**Kick-off: ready-built 10-inch long-range FPV quadcopter**

Our distributor wants a ready-built camera quadcopter for long-range pilots and small inspection crews. They fly far from a bench, break parts and expect to buy them singly. Plan for 3,000 craft a year.

**Flying**
- Carry 2.5 kg, battery included.
- Hover for at least 25 minutes with only the customer's pack: six cells, 22.2 V, 8 Ah, 1.2 kg, 150 x 60 mm in plan, held by two 25 mm straps.
- Draw 1,300 W: 60 A steady, and 120 A for 5 seconds.
- Camera tilt set by hand, level to 40 degrees up.

**Size and mass**
- Under 950 g without battery.
- With propellers and antennas on and the pack off, it must lie in a case 650 x 610 x 165 mm inside.

**Use**
- Dry weather up to 40 °C, landing on short grass or tarmac.
- A pilot must be able to change a broken arm in the field without opening the electronics.
- The battery plug gets pulled with 50 N, often by its wires.

**Must accept common spares**
- Motors on a 19 mm bolt circle, propellers with a 5 mm bore.
- Boards on a 30.5 mm square.
- A 19 mm camera with M2 side threads.
- A video transmitter of 50 x 30 x 16 mm on a 25 mm hole square.
- An XT60 battery plug.
- A 148 mm video antenna on an SMA socket, and a 147 mm receiver dipole.

**Cost and shop**
Factory cost should stay under 260 euros, with camera, radio and motors. We are a small drone builder with our own machining, moulding and board assembly. Final assembly is handwork on a few benches, and our board-placing line takes nothing narrower than 45 mm.

---

**What the rotors have to do**

I start with mass, because it sets everything else. I budget 858 g for the empty craft. With 2.5 kg on board that is 3.36 kg, or 8.2 N per rotor. A 254 mm disc has 0.0507 m², so the ideal hover power is 68 W. At 60% efficiency the shaft gives about 113 W. I estimate 6,800 rpm, which makes 0.16 N m.

With only the 1.2 kg pack, each rotor lifts 5.0 N. The four then draw about 270 W, and the electronics some 15 W more. Using 80% of the pack's 178 Wh gives about 30 minutes.

**Where the pack goes**

Under the body, the pack would need legs some 50 mm long, which lift both antennas out of the 165 mm case. On top it needs no legs, but it lies between the propeller discs. With the motors 299 mm apart both ways, a 60 mm pack whose rear end lies 110 mm aft of centre would be cut at its corner: the corner is 126 mm from the axis and the blade reaches 127. I keep 299 mm across and stretch the length to 338 mm. The corner then clears by 6 mm. Stretching both ways would only lengthen the arms.

The battery pad's middle is 39 mm aft of the rotors' centre. With 2.5 kg there, each rear rotor lifts 17% more than the mean: 9.6 N and about 0.19 N m.

**Arms that break and come off**

A one-piece frame is light and simple, but one broken arm scraps it. I use four separate arms, 15 mm wide and 6 mm thick, clamped between two 3 mm plates. Two M3 screws hold each arm, 167.5 and 195.5 mm from the motor axis. A standoff's screw passes through a short closed slot, and a board screw lies in an open one. With three screws out, the board screw eased a turn from below, and the motor plug and its tape undone, the arm slides out sideways with the lid still on. The slots suit both ends of the craft, and the arm turned over serves the other side, so there is one spare to stock.

The material is the hardest choice. Carbon laminate is about six times stiffer than phenolic, but it costs many times more, and this frame needs three plates, two camera cheeks and four arms. The arms get it, because phenolic ones would bend about 5 mm at full load and let the body touch the ground. Aluminium arms of 6 mm would add about 30 g each, where carbon adds 4. Thinner aluminium would weigh less but stay bent after a crash. For the plates and cheeks the cost aim decides for phenolic laminate. It doesn't conduct either, which helps beside antennas and bare solder joints. All are routed, the carbon under dust extraction.

At a motor's 55 A peak the thrust is about 30 N. At the outer screw hole, 11.8 mm of width remains: 30 x 167.5 / (11.8 x 6² / 6) = 71 MPa. Good phenolic sheet stands roughly 100 MPa, and carbon several times that. But the hole's edge sees about twice the 71 MPa, so phenolic could crack there, while carbon keeps a margin. Stiffness asks for carbon too, and I return to it in the check.

**A motor that is its own gearbox**

At 6,800 rpm a direct outrunner needs no gearing. The bought stator is 33 mm across and 14 mm tall, wound for 900 rpm/V. That gives 0.0106 N m/A: 0.26 N m at 25 A and 0.58 N m at 55 A. The worst hover needs 0.19 N m.

The bell is 38 mm across. Behind the 0.2 mm air gap, 0.8 mm magnets and a 1.5 mm mild steel ring share the room. I estimate 1.8 T in the ring. A 1 mm ring would be asked for 2.7 T, which steel can't carry.

Two 5 x 11 x 5 bearings sit in an aluminium base turned from bar. Upward thrust goes from a washer at the shaft's foot into the lower bearing and a shoulder above it. An O-ring squeezed by 0.35 mm preloads both. The cap is open between six spokes, so air reaches the windings; that suits dry weather. Whether they, and the speed controller in its hooded bay, stay cool enough at 40 °C isn't shown yet and needs a test at full load.

The propellers are moulded polycarbonate with three blades, two of each hand.

**Thirty-four millimetres of body**

From below the layers are 3, 6, 3, 20 and 2 mm. The two boards sit on soft grommets in the 20 mm bay, and their screws end 2 mm under the lid, so the front strap just passes. The transmitter is 16 mm tall and stands behind the middle plate, directly on the bottom plate, where 29 mm is free.

One speed controller carries all four bridges, which saves boards and hand soldering. It is 2 mm thick with ten layers. Both boards are too narrow for our placing line, so they run in panels with rails.

Moulded PC-ABS side panels slide down over the standoffs. They hood the board's corners and leave 2 mm high ways for the straps.

**Two antennas and a plug at the tail**

An upright video antenna would reach 178 mm, too tall for the case. Rising aft at 40 degrees it ends near 131 mm. The XT60 faces the same way, on the same TPU tail mount, so a pull on the wires goes roughly along the plug. The mount has sleeves over two standoffs and two screws from below.

The receiver dipole stands in a PA6 holder beside the tail. Its lower tip hangs about 4 mm below the feet and bends aside on the ground.

**Wires**

Two 12 AWG leads run forward over the transmitter to the speed controller. A 1,000 µF capacitor lies close behind the board on foam. Three 16 AWG wires go to each motor through an MR30 plug pair on the arm, then under a PVC cover. Soldered joints would carry more current, but then an arm couldn't be changed in the field.

**Putting it together**

Motors, guards and covers go on the arms at the bench. The arms are laid on the bottom plate, and the middle plate with its press nuts closes them in. Then come standoffs, transmitter, receiver, speed controller, tail, flight controller and camera. The side panels and lid follow, then the antennas, and the propellers last.

**Check against the brief**

- Payload 2.5 kg: missed as a steady load. Motor torque is enough, 0.19 N m needed and 0.26 N m rated, but the rear motors' plugs carry more than their steady rating, as below.
- Hover 25 minutes: estimated at 27, to be tested. At the mass estimated below, each rotor lifts 5.4 N and the four draw about 300 W; 142 Wh / 315 W is 27 minutes.
- 1,300 W: missed as a steady draw. Rated torque on all four takes about 60 A, or 1,332 W, but puts 25 A through motor plugs rated at 15 A. The 120 A burst is missed too, since it puts about 40 A through plugs rated at 30 A briefly. With 2.5 kg on board the rear pair takes 17% more, about 29 A and 47 A. The 29 A is also past the motors' own rated 25 A, so they need a stator rated for it or the load further forward, and the heat at 40 °C is to be tested. The XT60 is sold as a 60 A plug and the burst is twice that: its steady and 5-second ratings have to be confirmed, and if either falls short, the distributor has to be asked to accept a larger plug.
- Camera tilt: met, from 3.6 degrees down to 88.8 up.
- Mass: missed by estimate, and to be weighed. The budget is 858 g, but with carbon arms the pieces add up to an estimated 952 g. The wires add about 44 g: 33 g to the motors, 9 g to the battery plug and 2 g of thin ones. That makes about 1,000 g before the boards' components and the stronger motor plugs, so at least 50 g has to come off. The three plates weigh only 78 g together, so cut-outs there won't be enough; what the motors can lose, at about 112 g each, has to be worked out too.
- Case: met, 592 x 553 x 146 mm.
- Arm change: met. Three screws out, one eased, a plug and its tape free the arm. Four more screws and the taped wire cover then come off to move its motor and guard to the new one.
- 50 N at the plug: to be tested, because the soft mount passes it into a 3 mm plate.
- Landing: to be tested. Four TPU guards carry the craft, and with straight arms the screw heads under the body clear flat ground by just over 4 mm. With 2.5 kg on board, phenolic rear arms would bend about 5 mm and the body would touch. Carbon is six times stiffer, so the arms bend 5 / 6, or about 0.8 mm, and just over 3 mm is left. A hard touchdown bends them further, so landings are to be tested at 2.5 kg and with the 1.2 kg pack.
- Common spares: met. The model has the 19 mm motor circle, 5 mm shafts, the 30.5 mm board square, a 19 mm camera on M2 screws, the 50 x 30 x 16 mm transmitter on its 25 mm square, the XT60, the SMA socket with a 148 mm antenna, and the 147 mm dipole.
- Cost: not costed. Parts and bench hours have to be priced against the 260 euros before release. Phenolic plates and cheeks, one arm for four corners and one speed controller serve it; carbon arms, stronger motor plugs and the current-limiting lead add to it.

The weak spots are mine to own:

- **Arm stiffness.** In phenolic sheet of about 8 GPa, an arm would bend 5 mm at full-load hover and swing at about 17 Hz, low enough to trouble the flight controller. The carbon arms raise that to about 42 Hz, but they conduct; the controller's tuning and the radio's range are to be tested in flight.
- **Blade and dipole.** The rear left blade passes the dipole's whip by 3.7 mm at rest. At a 55 A peak a phenolic arm would lean the rotor in by about 5 mm, so the blade could touch the whip. The pack's rear corners, 6 mm clear at rest, would come close too. The carbon arms keep the lean to about 1 mm, and full power still waits for a test of both.
- **Motor plugs.** An MR30 is rated at 15 A steady and 30 A briefly. The rear motors take about 18 A at full load, and any motor can take 55 A at its peak. A three-pole pair rated for 30 A steady, 50 A for 5 seconds and 55 A at the peak must replace it; its room on the 15 mm arm and its mass have to be worked out.
- **No fuse.** A blown fuse would drop the craft, so pulling the plug is the only isolation. A current-limiting lead must come with each craft, for the first plug-in after a repair, when a pinched wire could start a fire. It isn't in the model yet: it is to be an XT60 extension with a 24 V, 21 W lamp in series, which holds a short to about 1 A once it glows. The propellers stay off for this, and the pack is plugged in directly only if the lamp has gone dim.

The model below still has the MR30 plugs, the 25 A motors and the excess mass. I won't release the craft until all three are put right.

design.py (build123d, millimetres) builds the pieces and their assembly, and ends with product, the parts list, where each made piece names the folder of its shop programs. Its other words: bodies: what moves as one, the first standing still; joins: how the copies of a body hold; joints: a tree, each at 0 in the pose drawn; holds_by: the pair that keeps a setting, or hand, or load; stops: copies that meet at the end of a range; cables: drawn only; order: each copy with the way it comes from, and how far; show: about six seconds of the product at work; in_place: wound, tied or threaded where it sits; carries: the load of its use; yearly: how many are made in a year; spec: the ratings, loads, sizes and flows of such a product; turn: leaves its place by turning; drives: what moves each axis; tools: tool points with their payload; balances: it walks, flies, swims or balances; tolerances: datums, sizes and fits that matter, by piece. Part 1 of 2:

FILE: design.py
"""10-inch long-range FPV quadcopter. x is the craft's left, y aft, z up."""
import math
from functools import cache

from build123d import *


# ---------------------------------------------------------------- frame
MOTOR_X, MOTOR_Y = 149.5, 169
BOTTOM_T, ARM_T, MIDDLE_T, TOP_T, PAD_T = 3, 6, 3, 2, 2
BAY_H = 20
Z_BOTTOM = 10
Z_ARM = Z_BOTTOM + BOTTOM_T
Z_MIDDLE = Z_ARM + ARM_T
Z_BAY = Z_MIDDLE + MIDDLE_T
Z_TOP = Z_BAY + BAY_H
Z_PAD = Z_TOP + TOP_T
M3_CLEAR, M25_CLEAR, M2_CLEAR, TAPPING_CLEAR = 3.2, 2.7, 2.2, 2.4
NOSE_POST, FRONT_POST, REAR_POST, TAIL_POST = (17.5, -80.5), (10, -45), (10, 40), (12.5, 119.5)
POST_D, POST_THREAD = 5, 9
STACK = 30.5  # standard flight stack square
VTX_Y, VTX_HOLES, VTX_SQUARES = 80.5, 25, (20, 25, STACK)
VTX_W, VTX_L, VTX_H = 30, 50, 16
TAIL_SCREW = (14.3, 131)
PRESS_NUT_D, PRESS_NUT_L, PRESS_NUT_FLANGE = 4.3, MIDDLE_T - 0.3, 0.8  # the shank ends inside the thinnest plate, so the flange draws the plate onto the arm

ARM_ANGLE, ARM_W = 46, 15
ARM_SCREWS = (167.5, 195.5)  # from the motor axis
MOTOR_PCD, ARM_RELIEF_D = 19, 7
# Corners are (x, y) or (x, y, radius). The motor pad lies along the arm, about the motor axis.
MOTOR_PAD = [(-19, -ARM_W / 2, 10), (-5, -14.2, 14), (13, -13, 11), (14.2, 5, 7), (23.5, 13.4, 1.2), (3, 16.6, 36), (-10, 11.5, 8), (-18, ARM_W / 2, 10)]
ROOT_GAP, ROOT_SLOT = 0.05, 3.4
WAIST_X = 19
BOTTOM_NOSE = [(0, -47, 6), (7, -50.5, 4), (14, -50.5, 4)]
BOTTOM_TAIL = [(18.7, 66, 3), (16.7, 71, 3), (16.7, 90, 3), (18.7, 95, 3), (18.7, 134, 3), (11, 134, 2), (11, 124.5, 3)]
LOBE_END = 160.5  # from the motor axis
EARS = [(21.5, -84.5, 3.8), (21.5, -77, 3), (18, -74.5, 3)]
MIDDLE_NOSE = [(10.2, -73, 3), (10.2, -84.5, 1)]
MIDDLE_HOLE, NOSE_SQUARE, NOSE_SQUARE_Y = (0, -66), 20, -49
TOP_NOSE = [(0, -76.3, 14), (9.6, -81, 3), (10.7, -84.5, 0.8)]
TOP_SIDE = [(18, -52, 2), (16.5, -49.5, 2), (16.5, 31, 3), (18.5, 35, 3), (18.5, 45, 3), (16.5, 49, 3), (16.5, 100, 3), (18, 105, 3), (18, 124.5, 2), (10, 124.5, 1), (7.5, 122, 1.5)]
TOP_WINDOW = [(5, 76, 2), (9.5, 81, 2), (9.5, 91, 2), (5, 96, 2)]
BATTERY_PAD = [(0, -40.5, 3), (15.5, -32.5, 2), (15.5, 32, 2), (12, 36, 2), (6.3, 36.3, 3.2), (6.3, 43.7, 3.2), (12, 44, 2), (15.5, 48, 2), (15.5, 109, 2), (0, 118, 3)]
PAD_SLOT_X, PAD_SLOT_RAKE = (2.5, 8.3), 2.5
PAD_SLOTS = [(-33.5, -26, -1), (-21.5, -2.5, -1), (2, 23.5, 1), (52.5, 60.5, -1), (64, 109.5, 1)]

# ---------------------------------------------------------------- camera, about its pivot
PIVOT_Y, PIVOT_Z = -84.5, Z_BAY + BAY_H / 2
CAMERA_W, CAMERA_FRONT, CAMERA_BACK, LENS_D, LENS_L = 19, 3.7, 8, 14, 12.5  # standard 19 mm micro camera
CAMERA_TILT, TILT_RANGE = 15, (-3.6, 88.8)
CHEEK_X, CHEEK_T = 12, 2
CHEEK_TABS, TAB_PLAY, TAB_RELIEF_D = [(7, 12.5), (17, 23)], 0.3, 1.5
CHEEK_NOSE = [(-0.2, 10), (-0.2, 11.6, 0.8), (-5.7, 9.5, 5), (-11, 2.5, 7), (-10.5, -7, 8), (-5.2, -12.8, 3), (-0.2, -12.8, 1), (-0.2, -10)]
CHEEK_TAIL = [(25, -10), (25, -8, 1), (19, -3.5, 1.5), (19, 3.5, 1.5), (25, 8, 1), (25, 10)]
CHEEK_WINDOW = [(-5.2, 0, 3.8), (2.5, -6.6, 3), (9, -5, 2), (9, 5, 2), (2.5, 6.6, 3)]
MOUNT_RIM, MOUNT_PLUG, MOUNT_GRIP, MOUNT_BORE_D = 0.8, 1.8, 0.15, 4.2

# ---------------------------------------------------------------- 3314 motor, from the top of the arm
STATOR_D, STATOR_H, STATOR_Z, SLOTS, POLES = 33, 14, 6, 12, 14
TOOTH_W, YOKE_D, SHOE_T, SLOT_GAP, END_TURN = 3, 17, 1, 1.8, 1.5
AIR_GAP, MAGNET_ARC, BOND = 0.2, 21, 0.02
BELL_D, RING_H = 38, 15.5
RING_T = 1.5  # returns the flux of the 0.8 mm magnets
COMB_H, MAGNET_SEAT_ARC = 3, MAGNET_ARC + 0.6  # the cap's fingers space the magnets
RING_BORE = BELL_D - 2 * RING_T
BASE_T, BASE_D, LUG_D = 4, 17, 6
TUBE_D, TUBE_H, TUBE_NECK_D, STATOR_SEAT_D = 13, 19.5, 9.6, 15
BEARING_BORE, BEARING_D, BEARING_W, INNER_RING_D = 5, 11, 5, 6.9  # 685 bearing
BALL_PCD, BALL_D, BALL_PLAY = 8, 1.6, 0.02
BEARING_Z, BEARING_SEAT_D = (3.5, TUBE_H - BEARING_W), BEARING_D - 0.015  # an N7 fit, for shielded bearings with radial play MC5
CAP_UNDER, CAP_RIM, CAP_CROWN, CAP_TOP, CAP_BORE_D, CAP_SEAT_D, CAP_BEVEL = 22.2, 23.4, 24.6, 26.5, STATOR_D + 2 * AIR_GAP, 15, 1.2
SPOKES, SPOKE_W, WINDOW_R, WINDOW_CORNER = 6, 2.6, (8.5, 16.4), 1.6
SHAFT_D, SHAFT_PRESS, COLLAR_D = 5, 0.03, 7.5
JOURNAL_D = BEARING_BORE - 0.01  # slides in the inner rings
O_RING_CORD, O_RING_ROOM = 1.5, 1.15  # under the collar it preloads both bearings; the steel washer at the foot takes the thrust
COLLAR_Z = TUBE_H + O_RING_ROOM
SHAFT_FOOT, SHAFT_TOP, SHAFT_THREAD = BEARING_Z[0], 42, 9
SHAFT_TAP, SHAFT_DRILL, SHAFT_CENTRE_D, SHAFT_CENTRE = 6, 8, 2, 3
LEAD_IN, EDGE = 0.3, 0.15

# ---------------------------------------------------------------- 10 x 4.5 propeller
PROP_R, PROP_PITCH, BLADES = 127, 114, 3
HUB_D, HUB_H, HUB_BORE = 19, 8, 5.1
HUB_POCKETS, HUB_POCKET_R, HUB_POCKET_H, HUB_RIB = BLADES, (4.6, 7), 5.5, 3.5  # a rib stands behind each blade
# radius, leading edge, trailing edge, thickness, steepest angle, height of the chord's middle
BLADE_ROOT = (4, 5.6, -6.2, 4.2, 19, 3.5)
BLADE = [(13, 7.2, -7.7, 4.2, 22, 3.6), (20, 9.2, -9.3, 3.8, 26, 3.6), (30, 10.6, -10.6, 3.3, 28, 3.4), (42, 11.1, -11.1, 2.8, 28, 3.1),
         (60, 10.6, -10.3, 2.3, 28, 2.8), (80, 9, -8.5, 1.8, 28, 2.4), (100, 7.2, -6.4, 1.45, 28, 2), (116, 5.7, -5, 1.2, 28, 1.7), (PROP_R + 1, 4.6, -4, 1.1, 28, 1.5)]
AEROFOIL = [(0, 0), (0.03, 0.44), (0.12, 0.8), (0.27, 1), (0.45, 0.96), (0.64, 0.74), (0.83, 0.39), (1, 0)]  # share of the chord, share of the thickness
CAMBER, TIP_R = 0.035, 5
ROOT_BLEND = [(-0.25, 0.85), (0.1, 0.4), (0.6, 0.12), (1.4, 0)]  # from the hub's face, swell of the section
EDGE_T = 0.4  # the trailing edge's land
# name, side, end, hand (1 turns anticlockwise), angle of the first blade
ROTORS = [("front left", 1, -1, 1, 90), ("front right", -1, -1, -1, 78), ("rear right", -1, 1, 1, 90), ("rear left", 1, 1, -1, 78)]

# ---------------------------------------------------------------- on the arms
GUARD_WALL, GUARD_END, GUARD_LIP, GUARD_H = 1.2, -15, 1, 5.7
SPACER_D, SPACER_L, SPACER_GRIP = 4.5, 2.5, 0.2  # the motor screws seat on these, 1 mm short of the winding
GUARD_FLOOR = SPACER_L + 0.3  # nipped by the rims of the screws' heads
GUARD_DOME = [(-GUARD_LIP, 1), (-4.4, 0.72), (-7.4, 0.4), (-9, 0.12)]  # height, size
GUARD_BORE_D, GUARD_POCKET_D, GUARD_POCKET_H = 6.3, 9, 5
COVER_FROM, COVER_L, COVER_W, COVER_H, COVER_T = 32, 65, 10, 3.8, 1
PHASE_D, PHASE_PITCH = 2.6, 2.65  # 16 AWG silicone wire
PLUG_AT, PLUG_L, PLUG_W, PLUG_H, SHROUD_L = 142, 12, 11, 5, 7  # MR30

# ---------------------------------------------------------------- side panel: plans are (x, y), outlines (y, z)
PANEL_T, PANEL_X = 1.6, 20.8
PANEL_FRONT = [(16, -75)]
PANEL_HOODS = {6: ((26, 23), 32), 27: ((26, 23), 32), 36: ((21.5, 20.5), 30), 49: ((20.1, 19), 28)}  # height: crest, foot
HOOD_MITRE = 0.5  # keeps the wall as thick on the hoods' steep ends as elsewhere
PANEL_REAR = [(18.5, 36), (19.5, 52), (19.5, 64), (17, 69), (17, 92), (19.7, 97), (19.7, 109), (18.3, 114), (18.3, 145)]
PANEL_OUTLINE = [(-61, Z_BAY), (-38, Z_BAY), (-35, 26), (-22, 26), (-12, 19.5), (-9.5, 19.5), (-9.5, Z_ARM), (9.5, Z_ARM), (9.5, 19.5), (12, 19.5), (22, 26), (37, 26), (40, Z_BAY),
                 (51, Z_BAY), (51, Z_ARM), (70, Z_ARM), (70, 18.5), (91, 18.5), (91, Z_ARM), (113.5, Z_ARM), (115, 17.5), (119, 20.5), (121, 24.5), (127, 27.5), (132, 27), (136, 31),
                 (136, 39), (133, Z_TOP), (100, Z_TOP), (97, 40), (61, 40), (58, Z_TOP), (21, Z_TOP), (18, 40), (-18, 40), (-21, Z_TOP), (-61, Z_TOP), (-61.5, 39), (-66, 35), (-66, 28.5), (-61.5, 24.5)]
PANEL_RELIEFS = [(1, [(-4.5, 13.6), (4.5, 13.6), (7, 16), (7, 21.5), (4.5, 24.5), (-4.5, 24.5), (-7, 21.5), (-7, 16)]),
                 (0.5, [(97.5, 13.6), (108.5, 13.6), (108.5, 22.5), (105, 21), (97.5, 21)]),
                 (0.5, [(52.5, 13.6), (63.5, 13.6), (63.5, 36), (62, 35), (61, 28.5), (55, 23.5), (52.5, 20)])]
VENT_W = 1.3
HOOD_VENTS = [[(30.8, 39.6), (28, 35.5)], [(27.4, 39.6), (23.2, 33)]]
ZIGZAG, ZIGZAG_AT = [(-4, -2.4), (-1.6, 0), (1.6, 0), (4, 2.4)], [(55.5, 29.5), (109, 26.5)]
USB_W, USB_H, USB_CORNER = 13, 7, 2  # passes the 12.35 x 6.5 grip of a USB-C plug
LEDGE_X, LEDGE_L, LEDGE_Z = (17.6, 19.4), 22, (38.4, 39.9)
EYE_T, EYE_D, EYE_BORE = 2, 8.4, 5.4
EYES = [(FRONT_POST, Z_BAY, 15.2), (REAR_POST, Z_TOP - EYE_T, 17.8), (TAIL_POST, Z_TOP - EYE_T, 17.4)]  # post, underside, root

# ---------------------------------------------------------------- tail: w runs along the antenna, v across it
TAIL_ORIGIN, TAIL_ANGLE = (143.5, 30.5), 40
TAIL_X, TAIL_ROOM_X, TAIL_WALL, TAIL_FRONT, TAIL_BACK = 16.5, 12, 2.5, 124.7, 147.7
SMA_FOOT, XT_STEP, XT_FACE, XT_V, RAMP_V, RAMP_T = -6, 9.5, 6.5, 16.1, 22.7, 2.1
XT_W, XT_H, XT_SCREWS, XT_FLANGE = 15.5, 8.2, 20.5, 2  # XT60E1-M panel plug
XT_NUT_FLATS, XT_NUT_SEAT = 5, (6.2, 4)  # M2.5 nuts behind the wall, kept from turning between it and the plug
SMA_D, SMA_SCREWS, SMA_FLANGE = 6.35, 12.2, 2  # two-hole SMA flange, 1/4-36
SLEEVE_D, SLEEVE_TOP, PILOT_D, PILOT_DEPTH = 8, Z_TOP - EYE_T, 1.7, 8
FORK_T, FORK = 3.3, [(140, Z_ARM), (159.5, Z_ARM), (163, 17.5), (159.5, 22.2), (140, 22.2)]
FORK_HOLES = [((150, 17), 3.6), ((159.5, 17.5), 2)]
RAMP_STEP_X, RAMP_STEP, RAMP_LINES, RAMP_LINE_PITCH = 11, 0.4, 4, 3.8
TONGUE = [(7.2, 122.2), (9.8, 124.8), (9.8, 126)]
ANTENNA_L, ANTENNA_CAP_L, ANTENNA_CAP_D, ANTENNA_D = 148, 16, 13.6, 3.4
DRAFT = 1

HOLDER_TURN, HOLDER_LEAN, HOLDER_W, HOLDER_FOOT = 15, 9, 9, 2
HOLDER_POST, HOLDER_H, HOLDER_REACH, HOLDER_LUG_T, HOLDER_LUGS = (4.5, 9), 44, 20.5, 2.6, (15.5, 42.7)
HOLDER_SLOT, HOLDER_EYE_D, HOLDER_GUSSET = (4.6, 6, 41), 5.3, (1.4, 12)
HOLDER_CATCH_W, HOLDER_CATCH_H, HOLDER_CATCH_RAMP = 3.4, 3.2, 2.5  # the post's legs spring over the dipole's stem and keep its height
HOLDER_LIP, HOLDER_LIP_PLAY = 1.8, 0.1  # lies along the top plate's edge and keeps the holder from turning
DIPOLE_X, DIPOLE_MID, DIPOLE_L, DIPOLE_HUB_D, DIPOLE_HUB_L = 14.3, 29.2, 147, 5, 34
DIPOLE_STEM_D, DIPOLE_STEM_L, DIPOLE_BLEND = 4.2, 12, (11, 4.6)

# ---------------------------------------------------------------- boards
BOARD_T, GROMMET_FOOT, GROMMET_HEAD, GROMMET_D, GROMMET_WAIST = 1.6, 3.5, 1.3, 5.4, 4
GROMMET_H = GROMMET_FOOT + BOARD_T + GROMMET_HEAD
Z_STACK = Z_BAY + PRESS_NUT_FLANGE
ESC_T = 2  # ten layers, six of them heavy; it spreads the soft grommets' grooves
Z_ESC = Z_STACK + GROMMET_FOOT - (ESC_T - BOARD_T) / 2
Z_FC = Z_STACK + GROMMET_FOOT + GROMMET_H
ESC_OUTLINE = [(20.5, -24.5, 1), (20.5, -15, 1), (18.8, -11, 1), (18.8, 11, 1), (20.5, 15, 1), (20.5, 24.5, 1)]
FC_SIZE, FC_CORNER = 37, 3
PHASE_PADS_X, PADS_Y, BATTERY_PAD_X = (11.3, 14.9, 18.5), 22, 6.8
BATTERY_HOLE_D, PHASE_HOLE_D, CAPACITOR_HOLE_D = 2.9, 1.8, 1.1  # plated, for 12 AWG, 16 AWG and the capacitor's leads
FC_SOCKETS = {"esc": (-4, -1), "camera": (7, -1), "video": (-5, 1), "radio": (6, 1)}  # x, and the edge that each faces
SOCKET_Z = 1.5
USB_Z = Z_FC + BOARD_T + 1.6
CAPACITOR_D, CAPACITOR_L, CAPACITOR_Y, CAPACITOR_LEADS = 12.5, 20, 28, 5
LEAD_D, LEAD_BEND = 0.8, 1.5
CUSHION, CUSHION_SQUEEZE = (8, 14, 2.5), 0.7  # foam that lets the capacitor follow the soft-mounted board
CAPACITOR_Z = Z_BAY + CUSHION[2] - CUSHION_SQUEEZE + CAPACITOR_D / 2
RECEIVER, RECEIVER_Y = (17, 11, 3.5), 116.5  # on the floor of the open tail, clear of both strap ways
RECEIVER_SOCKET_X, COAX_SOCKET, COAX_SOCKET_H = -4.5, (4.5, 3), 1.2


def outline(corners):
    """A face inside straight sides and rounded corners."""
    with BuildSketch() as face:
        with BuildLine():
            FilletPolyline(*[c[:2] for c in corners], radius=[c[2] if len(c) > 2 else 0 for c in corners], close=True)
        make_face()
    return face.sketch


def both_sides(half):
    return half + [(-c[0], *c[1:]) for c in reversed(half) if c[0]]


def pair(*points):
    return [(side * x, y) for x, y in points for side in (1, -1)]


def square(pitch, y=0):
    return pair((pitch / 2, y - pitch / 2), (pitch / 2, y + pitch / 2))


def along_arm(back, across=0, end=1):
    """The point of a left arm that lies so far back from the motor axis, and so far toward the craft's centre line."""
    c, s = math.cos(math.radians(ARM_ANGLE)), math.sin(math.radians(ARM_ANGLE))
    return MOTOR_X - back * c - across * s, end * (MOTOR_Y - back * s + across * c)


def arm_edge(x, across, end=1):
    """Where an edge of a left arm reaches x."""
    x0, y0 = along_arm(0, across)
    return x, end * (y0 + (x - x0) * math.tan(math.radians(ARM_ANGLE)))


def on_arm(x, y, *radius):
    """A point of the craft's rear left quarter in the arm's own coordinates."""
    v = Vector(x - MOTOR_X, y - MOTOR_Y).rotate(Axis.Z, -ARM_ANGLE)
    return (v.X, v.Y, *radius)


def on_tail(w, v):
    c, s = math.cos(math.radians(TAIL_ANGLE)), math.sin(math.radians(TAIL_ANGLE))
    return TAIL_ORIGIN[0] + w * c - v * s, TAIL_ORIGIN[1] + w * s + v * c


def tail_plane(w=0, v=0):
    """z along the antenna, y up the tail's face."""
    return Plane((0, *on_tail(w, v)), x_dir=(-1, 0, 0), z_dir=Vector(0, 1, 0).rotate(Axis.X, TAIL_ANGLE))


def lobes(front_root, rear_root):
    """The left edge of a lower plate, over both arm roots."""
    half = ARM_W / 2
    rear = [(*arm_edge(WAIST_X, -half), 25), (*along_arm(LOBE_END, -half), 6), (*along_arm(LOBE_END, half), 6)]
    front = [(x, -y, r) for x, y, r in reversed(rear)]
    return [(*arm_edge(front_root, half, -1), 2)] + front + rear + [(*arm_edge(rear_root, half), 2)]


def sector(radii, count, rib, corner):
    """One of so many openings between two radii, with ribs between them."""
    with BuildSketch() as opening:
        Circle(radii[1])
        Circle(radii[0], mode=Mode.SUBTRACT)
        apex, far = rib / 2 / math.sin(math.pi / count), 2 * radii[1]
        add(outline([(apex, 0), (apex + far, -far * math.tan(math.pi / count)), (apex + far, far * math.tan(math.pi / count))]), mode=Mode.INTERSECT)
        fillet(opening.vertices(), corner)
    return opening.sketch


def stroke(points, width):
    """A slit along a line of points."""
    with BuildSketch() as slit:
        for a, b in zip(points, points[1:]):
            with Locations(Location((Vector(a) + Vector(b)) / 2, math.degrees(math.atan2(b[1] - a[1], b[0] - a[0])))):
                SlotCenterToCenter(math.dist(a, b), width)
    return slit.sketch


ARM_HOLES = pair(*[along_arm(back, 0, end) for end in (-1, 1) for back in ARM_SCREWS])
PRESS_NUTS = ARM_HOLES + square(STACK)
MOTOR_HOLES = [(MOTOR_PCD / 2 * math.cos(a), MOTOR_PCD / 2 * math.sin(a)) for a in (math.radians(45 + 90 * k) for k in range(4))]
TAB_RELIEFS = pair(*[(CHEEK_X + CHEEK_T / 2 + side * CHEEK_T / 2, PIVOT_Y + y + way * 0.4) for tab in CHEEK_TABS for y, way in zip(tab, (1, -1)) for side in (1, -1)])


def tab_slots(reliefs=True):
    with BuildSketch() as slots:
        for start, end in CHEEK_TABS:
            with Locations(*pair((CHEEK_X + CHEEK_T / 2, PIVOT_Y + (start + end) / 2))):
                Rectangle(CHEEK_T + TAB_PLAY, end - start + TAB_PLAY)
        if reliefs:
            with Locations(*TAB_RELIEFS):
                Circle(TAB_RELIEF_D / 2)
    return slots.sketch


def make_bottom_plate():
    with BuildPart() as plate:
        with BuildSketch():
            add(outline(both_sides(BOTTOM_NOSE + lobes(19, BOTTOM_TAIL[0][0]) + BOTTOM_TAIL)))
            with Locations(*PRESS_NUTS, *pair(FRONT_POST, REAR_POST, TAIL_POST)):
                Circle(M3_CLEAR / 2, mode=Mode.SUBTRACT)
            with Locations(*[p for pitch in VTX_SQUARES for p in square(pitch, VTX_Y)]):
                Circle(M2_CLEAR / 2, mode=Mode.SUBTRACT)
            with Locations(*pair(TAIL_SCREW)):
                Circle(TAPPING_CLEAR / 2, mode=Mode.SUBTRACT)
        extrude(amount=BOTTOM_T)
    return plate.part


def make_middle_plate():
    with BuildPart() as plate:
        with BuildSketch():
            add(outline(both_sides(MIDDLE_NOSE + EARS + lobes(EARS[-1][0], 19) + [(14, 48.5, 3)])))
            add(tab_slots(), mode=Mode.SUBTRACT)
            with Locations(*pair(NOSE_POST, FRONT_POST, REAR_POST), MIDDLE_HOLE):
                Circle(M3_CLEAR / 2, mode=Mode.SUBTRACT)
            with Locations(*PRESS_NUTS):
                Circle(PRESS_NUT_D / 2, mode=Mode.SUBTRACT)
            with Locations(*square(NOSE_SQUARE, NOSE_SQUARE_Y)):
                Circle(M2_CLEAR / 2, mode=Mode.SUBTRACT)
        extrude(amount=MIDDLE_T)
    return plate.part


def make_top_plate():
    with BuildPart() as plate:
        with BuildSketch():
            add(outline(both_sides(TOP_NOSE + EARS + TOP_SIDE)))
            add(outline(both_sides(TOP_WINDOW)), mode=Mode.SUBTRACT)
            add(tab_slots(), mode=Mode.SUBTRACT)
            with Locations(*pair(NOSE_POST, FRONT_POST, REAR_POST, TAIL_POST)):
                Circle(M3_CLEAR / 2, mode=Mode.SUBTRACT)
        extrude(amount=TOP_T)
    return plate.part


def make_arm():
    """Along x, about the motor axis; turned over, it serves the other side."""
    post_x, stack, slot = REAR_POST[0], STACK / 2, ROOT_SLOT / 2
    root = [(*arm_edge(19, ARM_W / 2), 2), (14, 50.5, 4), (5, 50.5, 3), (5, 37, 3), (ROOT_GAP, 32, 1), (ROOT_GAP, 22, 1), (5, stack + slot, 2),
            (12, stack + slot), (12, 11, 0.8), (WAIST_X, 11, 1), (*arm_edge(WAIST_X, -ARM_W / 2), 25)]
    with BuildPart() as arm:
        with BuildSketch():
            add(outline(MOTOR_PAD + [on_arm(*c) for c in root]))
            Circle(ARM_RELIEF_D / 2, mode=Mode.SUBTRACT)
            with Locations(*MOTOR_HOLES, *[(-back, 0) for back in ARM_SCREWS]):
                Circle(M3_CLEAR / 2, mode=Mode.SUBTRACT)
            add(stroke([on_arm(post_x, REAR_POST[1]), on_arm(post_x, -FRONT_POST[1])], 2 * slot), mode=Mode.SUBTRACT)
            add(stroke([on_arm(stack, stack), on_arm(11, stack)], 2 * slot), mode=Mode.SUBTRACT)  # the arm slides out sideways off the stack screw
        extrude(amount=ARM_T / 2, both=True)
    return arm.part


def cheek_outline():
    """x runs aft from the camera's pivot, y up."""
    edge = BAY_H / 2
    lower = [c for a, b in CHEEK_TABS for c in ((a, -edge), (a, -edge - MIDDLE_T), (b, -edge - MIDDLE_T), (b, -edge))]
    upper = [c for a, b in reversed(CHEEK_TABS) for c in ((b, edge), (b, edge + TOP_T), (a, edge + TOP_T), (a, edge))]
    return outline(CHEEK_NOSE + lower + CHEEK_TAIL + upper)


def make_camera_cheek():
    with BuildPart() as cheek:
        with BuildSketch():
            add(cheek_outline())
            add(outline(CHEEK_WINDOW), mode=Mode.SUBTRACT)
            with Locations(*cheek_reliefs()):
                Circle(TAB_RELIEF_D / 2, mode=Mode.SUBTRACT)
        extrude(amount=CHEEK_T)
    return cheek.part


def cheek_reliefs():
    """Drilled corners let the plates seat beside the tabs."""
    corners = [(CHEEK_NOSE[0][0], 1)] + [c for a, b in CHEEK_TABS for c in ((a, -1), (b, 1))]
    return [(x + way * 0.4, side * BAY_H / 2) for x, way in corners for side in (1, -1)]


def make_standoff(length):
    with BuildPart() as post:
        Cylinder(POST_D / 2, length, align=(Align.CENTER, Align.CENTER, Align.MIN))
        chamfer(post.edges().filter_by(GeomType.CIRCLE), LEAD_IN)
        Hole(2.5 / 2)
        with Locations((0, 0, POST_THREAD / 2), (0, 0, length - POST_THREAD / 2)):
            Cylinder(3 / 2, POST_THREAD, mode=Mode.SUBTRACT)  # M3
    return post.part


def make_short_standoff():
    return make_standoff(BAY_H)


def make_long_standoff():
    return make_standoff(Z_TOP - Z_ARM)


def pad_slots():
    """Each slot's ends are raked toward the nearer end of its group."""
    (near, far), rake = PAD_SLOT_X, PAD_SLOT_RAKE
    slots = [[(near, a + rake * (way > 0), 1), (far, a + rake * (way < 0), 1), (far, b - rake * (way > 0), 1), (near, b - rake * (way < 0), 1)] for a, b, way in PAD_SLOTS]
    return slots + [[(-x, y, r) for x, y, r in reversed(slot)] for slot in slots]


def make_battery_pad():
    with BuildPart() as pad:
        with BuildSketch():
            add(outline(both_sides(BATTERY_PAD)))
            for slot in pad_slots():
                add(outline(slot), mode=Mode.SUBTRACT)
        extrude(amount=PAD_T)
    return pad.part


# ================================================================ mouldings
@cache
def panel_skin(out=0.0):
    """All that lies inboard of the left panel's outer face, moved out by so much."""
    plans = []
    for z, ((crest_x, crest_y), foot_y) in PANEL_HOODS.items():
        mitre = HOOD_MITRE * out
        hood = [(PANEL_X, 10), (crest_x + mitre / 2, crest_y + mitre / 2), (PANEL_FRONT[0][0], foot_y + mitre)]
        face = PANEL_FRONT + [(x, -y) for x, y in reversed(hood)] + hood + PANEL_REAR
        plans.append(Plane.XY.offset(z) * outline([(-10, face[0][1]), *[(x + out, y) for x, y in face], (-10, face[-1][1])]))
    with BuildPart() as skin:
        loft(plans, ruled=True)
    return skin.part


def panel_eye(post, z, root):
    """A drafted eye that slides over a standoff."""
    x, y = post
    with BuildPart() as eye:
        with BuildSketch(Plane.YZ.offset(root)):
            with Locations((y, z + EYE_T / 2)):
                Rectangle(2 * EYE_D, EYE_T)
        extrude(amount=-EYE_D * 2, taper=0.6)
        with BuildSketch(Plane.XY.offset(z)):
            add(outline([(root, y - EYE_D / 2 - 0.3), (root, y + EYE_D / 2 + 0.3), (x - EYE_D / 2, y + EYE_D / 2, 3.5), (x - EYE_D / 2, y - EYE_D / 2, 3.5)]))
            with Locations(post):
                Circle(EYE_BORE / 2, mode=Mode.SUBTRACT)
        extrude(amount=EYE_T, mode=Mode.INTERSECT)
    return eye.part


def usb_notch():
    sill = USB_Z - USB_H / 2
    return outline(both_sides([(USB_W / 2, sill, USB_CORNER), (USB_W / 2, Z_PAD)]))


@cache
def make_left_panel():
    reach = 30
    with BuildPart() as panel:
        add(panel_skin())
        for height, shape in PANEL_RELIEFS:
            add(panel_skin(height) & Solid.extrude((Plane.YZ * outline(shape)).face(), (reach, 0, 0)))
        add(panel_skin(-PANEL_T), mode=Mode.SUBTRACT)
        with BuildSketch(Plane.YZ):
            add(outline(PANEL_OUTLINE))
            add(usb_notch(), mode=Mode.SUBTRACT)
            for vent in HOOD_VENTS:
                for end in (1, -1):
                    add(stroke([(end * y, z) for y, z in vent], VENT_W), mode=Mode.SUBTRACT)
            with Locations(*ZIGZAG_AT):
                add(stroke(ZIGZAG, VENT_W), mode=Mode.SUBTRACT)
        extrude(amount=reach, mode=Mode.INTERSECT)
        with BuildSketch(Plane.YZ.offset(LEDGE_X[1])):
            with Locations((0, sum(LEDGE_Z) / 2)):
                Rectangle(LEDGE_L, LEDGE_Z[1] - LEDGE_Z[0])
        extrude(amount=LEDGE_X[0] - LEDGE_X[1], taper=DRAFT)
        for eye in EYES:
            add(panel_eye(*eye))
    return panel.part


def make_right_panel():
    with BuildPart() as panel:
        add(make_left_panel())
        mirror(about=Plane.YZ, mode=Mode.REPLACE)
    return panel.part


def guard_plan(grow, z, size=1.0, end=GUARD_END):
    """The motor pad's outline, grown all round and cut off square across the arm."""
    stub = [(-30, ARM_W / 2), (-30, -ARM_W / 2)]
    with BuildSketch() as plan:
        add(outline(MOTOR_PAD + stub))
        if grow:
            offset(amount=grow, kind=Kind.INTERSECTION)
        split(bisect_by=Plane.YZ.offset(end))
    return Plane.XY.offset(z) * plan.sketch.face().transform_geometry(Matrix([[size, 0, 0, 0], [0, size, 0, 0], [0, 0, size, 0], [0, 0, 0, 1]]))


@cache
def make_tip_guard_a():
    """z = 0 is the underside of the arm."""
    draft = 0.1
    with BuildPart() as guard:
        loft([guard_plan(GUARD_WALL, z, size) for z, size in GUARD_DOME])
        loft([guard_plan(GUARD_WALL, -GUARD_LIP), guard_plan(GUARD_WALL - draft, GUARD_H, end=GUARD_END + draft)], ruled=True)
        loft([guard_plan(0, 0, end=GUARD_END - 0.5), guard_plan(draft, GUARD_H + 0.5, end=GUARD_END - 0.5)], ruled=True, mode=Mode.SUBTRACT)
        with BuildSketch():
            Circle(GUARD_POCKET_D / 2)
        extrude(amount=-GUARD_POCKET_H, taper=2, mode=Mode.SUBTRACT)
        with Locations(Plane.XY.offset(GUARD_DOME[-1][0]).rotated((180, 0, 0))):
            with Locations(*MOTOR_HOLES):
                CounterBoreHole((SPACER_D - SPACER_GRIP) / 2, GUARD_BORE_D / 2, -GUARD_DOME[-1][0] - GUARD_FLOOR, depth=-GUARD_DOME[-1][0])
    return guard.part


def make_tip_guard_b():
    with BuildPart() as guard:
        add(make_tip_guard_a())
        mirror(about=Plane.XZ, mode=Mode.REPLACE)
    return guard.part


def tail_block(profile, half_width, draft=0.6):
    """A side profile, made solid across the tail between faces that lean in toward the top."""
    lean, top = math.tan(math.radians(draft)), 60
    with BuildPart() as block:
        extrude(Plane.YZ * outline(profile), amount=half_width + 1, both=True)
        extrude(Plane.XZ * outline(both_sides([(half_width + Z_ARM * lean, 0), (half_width - (top - Z_ARM) * lean, top)])), amount=200, both=True, mode=Mode.INTERSECT)
    return block.part


def tail_room():
    """Open below, in front and under the antenna socket."""
    ceiling = RAMP_V - RAMP_T
    return tail_block([(110, 5), (TAIL_BACK + 0.2, 5), on_tail(0.4, SMA_FOOT), on_tail(-TAIL_WALL, SMA_FOOT), on_tail(-TAIL_WALL, ceiling), on_tail(-26, ceiling)], TAIL_ROOM_X)


def tail_pocket():
    """The battery plug's opening: the part that opens downward, and the part that opens upward."""
    low, high = XT_V - XT_H / 2 - 0.2, XT_V + XT_H / 2 + 0.2
    y, z = on_tail(XT_FACE, high)
    sill = (y - 0.1, z - (high - low) / math.cos(math.radians(TAIL_ANGLE)) - 0.1)
    return (tail_block([on_tail(-TAIL_WALL - 2, high), (y - 9, 30), (y + 0.3, 30), (y, z)], XT_W / 2 + 0.7),
            tail_block([sill, on_tail(XT_FACE + 1, low), on_tail(XT_FACE + 1, high), (y, z)], XT_W / 2, draft=-0.6))


def tail_nut_seats():
    """Room beside the battery plug for its two nuts."""
    height, depth = XT_NUT_SEAT
    with BuildPart() as seats:
        with BuildSketch(tail_plane(-TAIL_WALL, XT_V)):
            Rectangle(XT_SCREWS + XT_NUT_FLATS + 0.2, height)
        extrude(amount=-depth)
    return seats.part


TAIL_HOLES = [(XT_FACE, XT_V, x, M25_CLEAR, XT_FACE + TAIL_WALL + 1.5) for x, _ in pair((XT_SCREWS / 2, 0))]  # w, v, x, diameter, depth
TAIL_HOLES += [(0, 0, x, d, TAIL_WALL + 2.5) for x, d in ((0, 6.5), (SMA_SCREWS / 2, M2_CLEAR), (-SMA_SCREWS / 2, M2_CLEAR))]


def tail_moulding():
    ramp_foot = (TAIL_FRONT + 0.1, on_tail(XT_FACE, RAMP_V)[1] - (on_tail(XT_FACE, RAMP_V)[0] - TAIL_FRONT - 0.1) * math.tan(math.radians(TAIL_ANGLE)))
    profile = [(TAIL_POST[1], Z_ARM), (TAIL_BACK, Z_ARM), on_tail(0, SMA_FOOT), on_tail(0, XT_STEP - 0.2), on_tail(XT_FACE, XT_STEP), on_tail(XT_FACE, RAMP_V), ramp_foot,
               (TAIL_FRONT, SLEEVE_TOP), (TAIL_POST[1] + 0.4, SLEEVE_TOP)]
    ramp = Plane((0, *on_tail(0, RAMP_V)), x_dir=(1, 0, 0), z_dir=tail_plane().y_dir)
    fork_x = TAIL_X - FORK_T
    with BuildPart() as tail:
        add(tail_block(FORK, TAIL_X))
        extrude(Plane.XZ * outline(both_sides([(fork_x - 0.1, Z_ARM - 1), (fork_x + 0.1, 25)])), amount=200, both=True, mode=Mode.SUBTRACT)
        add(tail_block(profile, TAIL_X))
        with BuildSketch(Plane.XY.offset(Z_PAD)):
            add(outline(both_sides(TONGUE)))
        extrude(amount=-TOP_T - 0.8)
        add(tail_room(), mode=Mode.SUBTRACT)
        add(tail_nut_seats(), mode=Mode.SUBTRACT)
        with BuildSketch(ramp):
            with GridLocations(RAMP_LINE_PITCH, 0, RAMP_LINES, 1):
                Rectangle(0.6, 9)
        extrude(amount=-0.3, mode=Mode.SUBTRACT)
        with BuildSketch(ramp):
            with Locations(*pair((RAMP_STEP_X + 5, 0))):
                Rectangle(10, 24)
        extrude(amount=-RAMP_STEP, mode=Mode.SUBTRACT)
        with BuildSketch(Plane.XY.offset(Z_ARM)):
            with Locations(*pair(TAIL_POST)):
                Circle(SLEEVE_D / 2 - 0.1)
        extrude(amount=SLEEVE_TOP - Z_ARM, taper=0.6)
        with BuildSketch(Plane.XY.offset(Z_ARM)):
            with Locations(*pair(TAIL_POST)):
                Circle(POST_D / 2)
        extrude(amount=SLEEVE_TOP - Z_ARM, mode=Mode.SUBTRACT)
        with BuildSketch(Plane.XY.offset(Z_ARM)):
            with Locations(*pair(TAIL_SCREW)):
                Circle(PILOT_D / 2)
        extrude(amount=PILOT_DEPTH, mode=Mode.SUBTRACT)
        with BuildSketch(Plane.YZ):
            for centre, d in FORK_HOLES:
                with Locations(centre):
                    Circle(d / 2)
        extrude(amount=TAIL_X + 1, both=True, mode=Mode.SUBTRACT)
        for opening in tail_pocket():
            add(opening, mode=Mode.SUBTRACT)
    return tail.part


def make_tail_mount():
    with BuildPart() as tail:
        add(tail_moulding())
        for w, v, x, d, depth in TAIL_HOLES:
            with BuildSketch(tail_plane(w, v)):
                with Locations((x, 0)):
                    Circle(d / 2)
            extrude(amount=-min(depth, w + TAIL_WALL), mode=Mode.SUBTRACT)
    return tail.part


HOLDER_UP = Plane((0, 0, 0), x_dir=(1, 0, 0), z_dir=Vector(0, 0, 1).rotate(Axis.X, -HOLDER_LEAN))
HOLDER_SPLIT = sum(HOLDER_POST) / 2


def holder_moulding():
    """About its screw, on the top plate; the lugs point along x."""
    inner, outer = HOLDER_POST
    across = Plane((HOLDER_SPLIT, 0, 0), x_dir=HOLDER_UP.y_dir, z_dir=(1, 0, 0))
    slot_w, slot_low, slot_high = HOLDER_SLOT
    gusset_t, gusset_h = HOLDER_GUSSET
    with BuildPart() as holder:
        with BuildSketch(across):
            with Locations((0, HOLDER_H / 2 - HOLDER_LIP)):
                Rectangle(HOLDER_W, HOLDER_H + 2 * HOLDER_LIP)
        extrude(amount=(outer - inner) / 2, both=True, taper=DRAFT)
        extrude(Plane((0, 0, 0), x_dir=(1, 0, 0), z_dir=-HOLDER_UP.y_dir) * outline([(inner, HOLDER_H - 2), (inner + 2, HOLDER_H), (inner, HOLDER_H)]), amount=HOLDER_W, both=True, mode=Mode.SUBTRACT)
        with BuildSketch(across):
            with Locations((0, (slot_low + slot_high) / 2)):
                RectangleRounded(slot_w, slot_high - slot_low, 1)
            for side in (1, -1):
                catch = [(slot_w / 2, -HOLDER_CATCH_H - HOLDER_CATCH_RAMP), (slot_w / 2, HOLDER_CATCH_H + HOLDER_CATCH_RAMP), (HOLDER_CATCH_W / 2, HOLDER_CATCH_H), (HOLDER_CATCH_W / 2, -HOLDER_CATCH_H)]
                add(outline([(side * x, DIPOLE_MID + side * y) for x, y in catch]), mode=Mode.SUBTRACT)
            with Locations((0, DIPOLE_MID)):
                Circle(DIPOLE_STEM_D / 2)
        extrude(amount=outer, both=True, taper=-DRAFT, mode=Mode.SUBTRACT)
        for height in HOLDER_LUGS:
            with BuildPart():
                with BuildSketch(across):
                    with Locations((0, height)):
                        Rectangle(HOLDER_W, HOLDER_LUG_T)
                extrude(amount=HOLDER_REACH - HOLDER_SPLIT, taper=DRAFT)
                with BuildSketch(HOLDER_UP):
                    SlotOverall(2 * HOLDER_REACH, HOLDER_W + 1)
                extrude(amount=HOLDER_H + 1, mode=Mode.INTERSECT)
        with BuildSketch(Plane.YZ.offset(inner + 0.5)):
            with Locations((0, 0)):
                Rectangle(HOLDER_W - 1, 2 * HOLDER_FOOT + 0.1)
        extrude(amount=-2 * inner - 0.5, taper=0.6)
        with BuildPart():
            with BuildSketch(Plane(across.origin, x_dir=across.x_dir, z_dir=(1, 0, 0)).offset(inner + 0.5 - HOLDER_SPLIT)):
                with Locations((HOLDER_W / 2 - 0.6 - gusset_t / 2, gusset_h / 2)):
                    Rectangle(gusset_t, gusset_h + 2)
            extrude(amount=-2 * inner, taper=0.6)
            extrude(Plane.XZ * outline([(-inner + 1, 0), (outer, 0), (outer, gusset_h), (inner, gusset_h), (-inner + 1, HOLDER_FOOT)]), amount=HOLDER_W, both=True, mode=Mode.INTERSECT)
        split(bisect_by=Plane.XY.offset(-HOLDER_LIP))
        with BuildSketch():
            with Locations(Rot(0, 0, -HOLDER_TURN) * Pos(TOP_SIDE[-3][0] + HOLDER_LIP_PLAY - TAIL_POST[0], 0)):
                Rectangle(HOLDER_H, HOLDER_H, align=(Align.MAX, Align.CENTER))
            split(bisect_by=Plane.YZ.offset(HOLDER_SPLIT), keep=Keep.BOTTOM)
        extrude(amount=-2 * HOLDER_LIP, mode=Mode.SUBTRACT)
        Cylinder(M3_CLEAR / 2, 3 * HOLDER_FOOT, mode=Mode.SUBTRACT)
    return holder.part


def make_dipole_holder():
    """Both lugs are closed rings."""
    with BuildPart() as holder:
        add(holder_moulding())
        with BuildSketch(HOLDER_UP):
            with Locations((DIPOLE_X, 0)):
                Circle(HOLDER_EYE_D / 2)
        extrude(amount=HOLDER_H + 1, mode=Mode.SUBTRACT)
    return holder.part

def make_camera_mount():
    """A soft spacer whose plug sits in the cheek's window; z = 0 is the cheek's inner face."""
    with BuildPart() as mount:
        with BuildSketch():
            add(outline(CHEEK_WINDOW))
            offset(amount=MOUNT_RIM)
        extrude(amount=CAMERA_W / 2 - CHEEK_X)
        with BuildSketch():
            add(outline(CHEEK_WINDOW))
            offset(amount=MOUNT_GRIP)
        extrude(amount=MOUNT_PLUG, dir=(0, 0, 1), taper=4)
        with Locations((0, 0, MOUNT_PLUG)):
            CounterBoreHole(M2_CLEAR / 2, MOUNT_BORE_D / 2, MOUNT_PLUG)
    return mount.part


def cover_section():
    half, bevel = COVER_W / 2, 0.8
    return both_sides([(half - COVER_T, COVER_H - COVER_T), (half - COVER_T, 0), (half, 0), (half, COVER_H - bevel), (half - bevel, COVER_H)])


def make_wire_cover():
    with BuildPart() as cover:
        with BuildSketch(Plane.YZ):
            add(outline(cover_section()))
        extrude(amount=COVER_L / 2, both=True)
    return cover.part


def blade_lines(row, hand, swell=0):
    """Points of the upper and lower face of a blade section, from the round nose back."""
    radius, lead, trail, thick, steepest, height = row
    slope = min(PROP_PITCH / (2 * math.pi * radius), math.tan(math.radians(steepest)))
    upper, lower = [], []
    for share, full in AEROFOIL:
        y = lead + swell + (trail - lead - 2 * swell) * share
        z = height + (y - (lead + trail) / 2) * slope + CAMBER * (lead - trail) * 4 * share * (1 - share)
        half = (thick / 2 + swell) * full + (EDGE_T / 2 + swell) * share * (1 - full)
        upper.append((radius, hand * y, z + half))
        lower.append((radius, hand * y, z - half))
    return upper, lower


def blade_section(row, hand, swell=0, wrap=None):
    """Flat across the blade, or wrapped round the hub at a radius."""
    upper, lower = blade_lines(row, hand, swell)
    points = [Vector(math.sqrt(wrap ** 2 - y ** 2) if wrap else x, y, z) for x, y, z in upper[::-1] + lower[1:]]
    return Wire([Edge.make_spline(points, parameters=list(range(len(points)))), Edge.make_line(points[-1], points[0])])


def make_propeller(hand):
    sections = [blade_section(row, hand) for row in BLADE]
    blend = [blade_section(BLADE_ROOT, hand, swell, HUB_D / 2 + out) for out, swell in ROOT_BLEND]
    with BuildPart() as blade:
        loft([Face(section) for section in sections])
        extrude(outline([(0, -20 * hand), (PROP_R, -20 * hand), (PROP_R, -4 * hand), (PROP_R - 1.2, 4.7 * hand, TIP_R), (PROP_R - 40, 12 * hand), (0, 20 * hand)]), amount=20, both=True, mode=Mode.INTERSECT)
        add(Solid.make_loft([blade_section(BLADE_ROOT, hand), *blend, sections[0]], ruled=True))
    with BuildPart() as pocket:
        for z, draft in ((0, 0), (HUB_POCKET_H, 0.1)):
            with BuildSketch(Plane.XY.offset(z)):
                add(sector((HUB_POCKET_R[0] + draft, HUB_POCKET_R[1] - draft), HUB_POCKETS, HUB_RIB + 2 * draft, 0.6))
        loft()
    with BuildPart() as propeller:
        with BuildSketch():
            Circle(HUB_D / 2)
        extrude(amount=HUB_H, taper=DRAFT)
        with PolarLocations(0, BLADES):
            add(blade.part)
        with PolarLocations(0, HUB_POCKETS, 180 / HUB_POCKETS):
            add(pocket.part, mode=Mode.SUBTRACT)
        Hole(HUB_BORE / 2)
    return propeller.part


def make_propeller_ccw():
    return make_propeller(1)


def make_propeller_cw():
    return make_propeller(-1)


# ================================================================ motor
def turned(profile):
    """A solid of revolution about z, from (radius, z) corners."""
    with BuildPart() as solid:
        with BuildSketch(Plane.XZ):
            Polygon(*profile, align=None)
        revolve(axis=Axis.Z)
    return solid.part


def base_plan():
    with BuildSketch() as plan:
        Circle(BASE_D / 2)
        for angle in (45, 135):
            SlotCenterToCenter(MOTOR_PCD, LUG_D, rotation=angle)
        fillet([v for v in plan.vertices() if abs(math.hypot(v.X, v.Y) - BASE_D / 2) < 0.01], 2.2)
    return plan.sketch


def make_motor_base():
    seat, neck, tube, c = BEARING_SEAT_D / 2, TUBE_NECK_D / 2, TUBE_D / 2 - BOND, LEAD_IN
    low, high = BEARING_Z[0] + BEARING_W, BEARING_Z[1]
    with BuildPart() as base:
        extrude(base_plan(), amount=BASE_T)
        add(turned([(0, BASE_T), (STATOR_SEAT_D / 2, BASE_T), (STATOR_SEAT_D / 2, STATOR_Z), (tube, STATOR_Z), (tube, TUBE_H - c), (tube - c, TUBE_H), (0, TUBE_H)]))
        add(turned([(0, 0), (seat + c, 0), (seat, c), (seat, low), (neck, low), (neck, high), (seat, high), (seat, TUBE_H - c), (seat + c, TUBE_H), (0, TUBE_H)]), mode=Mode.SUBTRACT)
        with Locations(*MOTOR_HOLES):
            Hole(3 / 2)  # M3
    return base.part


def cap_window():
    return sector(WINDOW_R, SPOKES, SPOKE_W, WINDOW_CORNER)


def make_motor_cap():
    bell, spigot, bore, seat = BELL_D / 2, RING_BORE / 2 - BOND, SHAFT_D / 2, CAP_SEAT_D / 2
    foot, ring_top = STATOR_Z + STATOR_H - COMB_H, STATOR_Z + RING_H
    near, flare = CAP_BORE_D / 2 - 2, math.tan(math.radians(MAGNET_SEAT_ARC / 2))
    with BuildPart() as cap:
        add(turned([(bore, CAP_UNDER + EDGE), (bore + EDGE, CAP_UNDER), (CAP_BORE_D / 2, CAP_UNDER), (CAP_BORE_D / 2, foot), (spigot - LEAD_IN, foot), (spigot, foot + LEAD_IN), (spigot, ring_top), (bell, ring_top),
                    (bell, CAP_RIM - CAP_BEVEL), (bell - CAP_BEVEL, CAP_RIM), (seat, CAP_CROWN), (seat, CAP_TOP), (bore, CAP_TOP)]))
        with BuildSketch(Plane.XY.offset(foot)):
            with PolarLocations(0, SPOKES):
                add(cap_window())
        extrude(amount=CAP_TOP - foot, mode=Mode.SUBTRACT)
        with BuildSketch(Plane.XY.offset(foot)):
            with PolarLocations(0, POLES):
                Polygon((near, -near * flare), (bell, -bell * flare), (bell, bell * flare), (near, near * flare), align=None)
        extrude(amount=COMB_H, mode=Mode.SUBTRACT)
    return cap.part


def make_rotor_ring():
    with BuildPart() as ring:
        with BuildSketch(Plane.XY.offset(STATOR_Z)):
            Circle(BELL_D / 2)
            Circle(RING_BORE / 2, mode=Mode.SUBTRACT)
        extrude(amount=RING_H)
        chamfer(ring.edges().filter_by(GeomType.CIRCLE).group_by(Axis.Z)[-1].sort_by(SortBy.RADIUS)[0], EDGE)
    return ring.part


def make_motor_shaft():
    r, journal, seat, collar, c = SHAFT_D / 2, JOURNAL_D / 2, (SHAFT_D + SHAFT_PRESS) / 2, COLLAR_D / 2, LEAD_IN
    point = math.tan(math.radians(20))
    with BuildPart() as shaft:
        add(turned([(0, SHAFT_FOOT), (journal - c, SHAFT_FOOT), (journal, SHAFT_FOOT + c), (journal, COLLAR_Z), (collar, COLLAR_Z), (collar, CAP_UNDER), (seat, CAP_UNDER), (seat, CAP_TOP - c), (r, CAP_TOP),
                    (r, SHAFT_TOP - 0.5), (r - 0.5, SHAFT_TOP), (0, SHAFT_TOP)]))
        add(turned([(0, SHAFT_FOOT), (1.5, SHAFT_FOOT), (1.5, SHAFT_FOOT + SHAFT_TAP), (1.25, SHAFT_FOOT + SHAFT_TAP), (1.25, SHAFT_FOOT + SHAFT_DRILL),
                    (0, SHAFT_FOOT + SHAFT_DRILL + 1.25 * point)]), mode=Mode.SUBTRACT)  # M3
        add(turned([(0, SHAFT_TOP - SHAFT_CENTRE - SHAFT_CENTRE_D / 2 * point), (SHAFT_CENTRE_D / 2, SHAFT_TOP - SHAFT_CENTRE), (SHAFT_CENTRE_D / 2, SHAFT_TOP), (0, SHAFT_TOP)]), mode=Mode.SUBTRACT)
    return shaft.part


def make_stator_core():
    shoe = STATOR_D / 2 - SHOE_T
    with BuildPart() as core:
        with BuildSketch(Plane.XY.offset(STATOR_Z)):
            Circle(STATOR_D / 2)
            Circle(shoe, mode=Mode.SUBTRACT)
            with PolarLocations(STATOR_D / 2, SLOTS, 180 / SLOTS):
                Rectangle(4 * SHOE_T, SLOT_GAP, mode=Mode.SUBTRACT)
            with PolarLocations((shoe + SHOE_T / 2) / 2, SLOTS):
                Rectangle(shoe + SHOE_T / 2, TOOTH_W)
            Circle(YOKE_D / 2)
            Circle(TUBE_D / 2, mode=Mode.SUBTRACT)
        extrude(amount=STATOR_H)
        chamfer([e for e in core.edges().filter_by(GeomType.CIRCLE) if abs(e.radius - TUBE_D / 2) < 0.01], LEAD_IN)
    return core.part


def make_winding():
    """Twelve coils, linked by their jumper wires under the core."""
    inner, outer = YOKE_D / 2 + 0.2, STATOR_D / 2 - SHOE_T - 0.4
    with BuildPart() as coil:
        for radius, width in ((inner, 4.2), (outer, 6.2)):
            with BuildSketch(Plane.YZ.offset(radius)):
                with Locations((0, STATOR_Z + STATOR_H / 2)):
                    RectangleRounded(width, STATOR_H + 2 * END_TURN, END_TURN)
        loft()
        with Locations((0, 0, STATOR_Z + STATOR_H / 2)):
            Box(STATOR_D, TOOTH_W, STATOR_H, mode=Mode.SUBTRACT)
    with BuildPart() as winding:
        with PolarLocations(0, SLOTS):
            add(coil.part)
        add(turned([(inner + 0.4, STATOR_Z - 1), (inner + 1.2, STATOR_Z - 1), (inner + 1.2, STATOR_Z - 0.2), (inner + 0.4, STATOR_Z - 0.2)]))
    return winding.part


def make_magnet():
    inner, outer = STATOR_D / 2 + AIR_GAP, RING_BORE / 2 - BOND
    with BuildPart() as magnet:
        with BuildSketch(Plane.XZ.rotated((0, 0, -MAGNET_ARC / 2))):
            with Locations(((inner + outer) / 2, STATOR_Z + STATOR_H / 2)):
                Rectangle(outer - inner, STATOR_H)
        revolve(axis=Axis.Z, revolution_arc=MAGNET_ARC)
    return magnet.part


# ================================================================ boards
def make_board(shape, thickness=BOARD_T):
    with BuildPart() as board:
        with BuildSketch():
            add(outline(shape))
            with Locations(*square(STACK)):
                Circle(GROMMET_WAIST / 2, mode=Mode.SUBTRACT)
        extrude(amount=thickness)
    return board.part


def make_speed_controller():
    with BuildPart() as board:
        add(make_board(both_sides(ESC_OUTLINE), ESC_T))
        with Locations(*pair((BATTERY_PAD_X, PADS_Y))):
            Hole(BATTERY_HOLE_D / 2)
        with Locations(*pair(*[(x, end * PADS_Y) for x in PHASE_PADS_X for end in (1, -1)])):
            Hole(PHASE_HOLE_D / 2)
        with Locations(*pair((CAPACITOR_LEADS / 2, PADS_Y))):
            Hole(CAPACITOR_HOLE_D / 2)
    return board.part


def make_flight_controller():
    return make_board(both_sides([(FC_SIZE / 2, -FC_SIZE / 2, FC_CORNER), (FC_SIZE / 2, FC_SIZE / 2, FC_CORNER)]))


# ================================================================ bought parts
def make_washer():
    return turned([(1.6, 0), (3.5, 0), (3.5, 0.5), (1.6, 0.5)])


def make_bearing_inner():
    bore, r = BEARING_BORE / 2, INNER_RING_D / 2
    with BuildPart() as ring:
        add(turned([(bore, EDGE), (bore + EDGE, 0), (r, 0), (r, BEARING_W), (bore + EDGE, BEARING_W), (bore, BEARING_W - EDGE)]))
        with Locations((0, 0, BEARING_W / 2)):
            Torus(BALL_PCD / 2, BALL_D / 2 + BALL_PLAY, mode=Mode.SUBTRACT)
    return ring.part


def make_bearing_outer():
    r, shield, race = BEARING_D / 2, INNER_RING_D / 2 + 0.1, BEARING_D / 2 - 0.8
    with BuildPart() as ring:
        add(turned([(shield, 0.3), (race, 0.3), (race, 0), (r - EDGE, 0), (r, EDGE), (r, BEARING_W - EDGE), (r - EDGE, BEARING_W), (race, BEARING_W), (race, BEARING_W - 0.3), (shield, BEARING_W - 0.3)]))
        with Locations((0, 0, BEARING_W / 2)):
            Torus(BALL_PCD / 2, BALL_D / 2)  # the row of balls, drawn as one with the ring and its shields
    return ring.part


def make_o_ring():
    with BuildPart() as ring:
        Torus((SHAFT_D + O_RING_CORD) / 2, O_RING_CORD / 2)
    return ring.part


def make_spacer():
    return turned([(M3_CLEAR / 2, 0), (SPACER_D / 2 - EDGE, 0), (SPACER_D / 2, EDGE), (SPACER_D / 2, SPACER_L - EDGE), (SPACER_D / 2 - EDGE, SPACER_L), (M3_CLEAR / 2, SPACER_L)])


def make_screw(d, length, head_d, head_h, key=0, pointed=False):
    """A button head screw with a socket as wide as key, or a pan head screw with a cross recess."""
    r, head, tip = d / 2, head_d / 2, (0.2, 0.8 * d) if pointed else (0.38 * d, 0.12 * d)
    with BuildPart() as screw:
        with BuildSketch(Plane.XZ):
            with BuildLine():
                Polyline((0.42 * head, head_h), (0, head_h), (0, -length), (tip[0], -length), (r, tip[1] - length), (r, 0), (head, 0), (head, 0.2 * head_h))
                ThreePointArc((head, 0.2 * head_h), (0.78 * head, 0.7 * head_h), (0.42 * head, head_h))
            make_face()
        revolve(axis=Axis.Z)
        with BuildSketch(Plane.XY.offset(head_h)):
            if key:
                RegularPolygon(key / 2, 6, major_radius=False)
            else:
                with PolarLocations(0, 2, angular_range=180):
                    Rectangle(d, d / 4)
        extrude(amount=-0.65 * head_h, mode=Mode.SUBTRACT)
    return screw.part


def make_cap_screw(d, length, head_d, key):
    with BuildPart() as screw:
        add(turned([(0, -length), (0.38 * d, -length), (d / 2, 0.12 * d - length), (d / 2, 0), (head_d / 2, 0), (head_d / 2, 0.9 * d), (head_d / 2 - EDGE, d), (0, d)]))
        with BuildSketch(Plane.XY.offset(d)):
            RegularPolygon(key / 2, 6, major_radius=False)
        extrude(amount=-0.55 * d, mode=Mode.SUBTRACT)
    return screw.part


def make_lock_nut(d, flats, height, collar, flange=0):
    """A hexagon of this height, under a collar that holds the nylon ring."""
    with BuildPart() as nut:
        with BuildSketch():
            RegularPolygon(flats / 2, 6, major_radius=False)
        extrude(amount=height)
        add(turned([(0, 0), (flats, 0), (flats, height - 0.58 * flats / 2), (flats / 2, height), (0, height)]), mode=Mode.INTERSECT)
        add(turned([(0, 0), (flats / 2 - EDGE, 0), (flats / 2 - EDGE, collar - 0.5), (flats / 2 - 0.6, collar), (0, collar)]))
        if flange:
            add(turned([(0, 0), (flange / 2, 0), (flange / 2, 0.7), (flats / 2 - 0.3, 1.6), (0, 1.6)]))
        Hole(d / 2)
    return nut.part


def make_press_nut():
    r, end = PRESS_NUT_D / 2, -PRESS_NUT_L  # drawn at the root of its knurl, whose crests cut 0.15 into the plate
    return turned([(1.5, end), (r - LEAD_IN, end), (r, end + LEAD_IN), (r, 0), (2.75, 0), (2.75, PRESS_NUT_FLANGE), (1.5, PRESS_NUT_FLANGE)])


def make_grommet():
    r, waist, a, b = GROMMET_D / 2, GROMMET_WAIST / 2, GROMMET_FOOT, GROMMET_FOOT + BOARD_T
    return turned([(1.5, 0), (r, 0), (r, a), (waist, a), (waist, b), (r, b), (r, GROMMET_H), (1.5, GROMMET_H)])
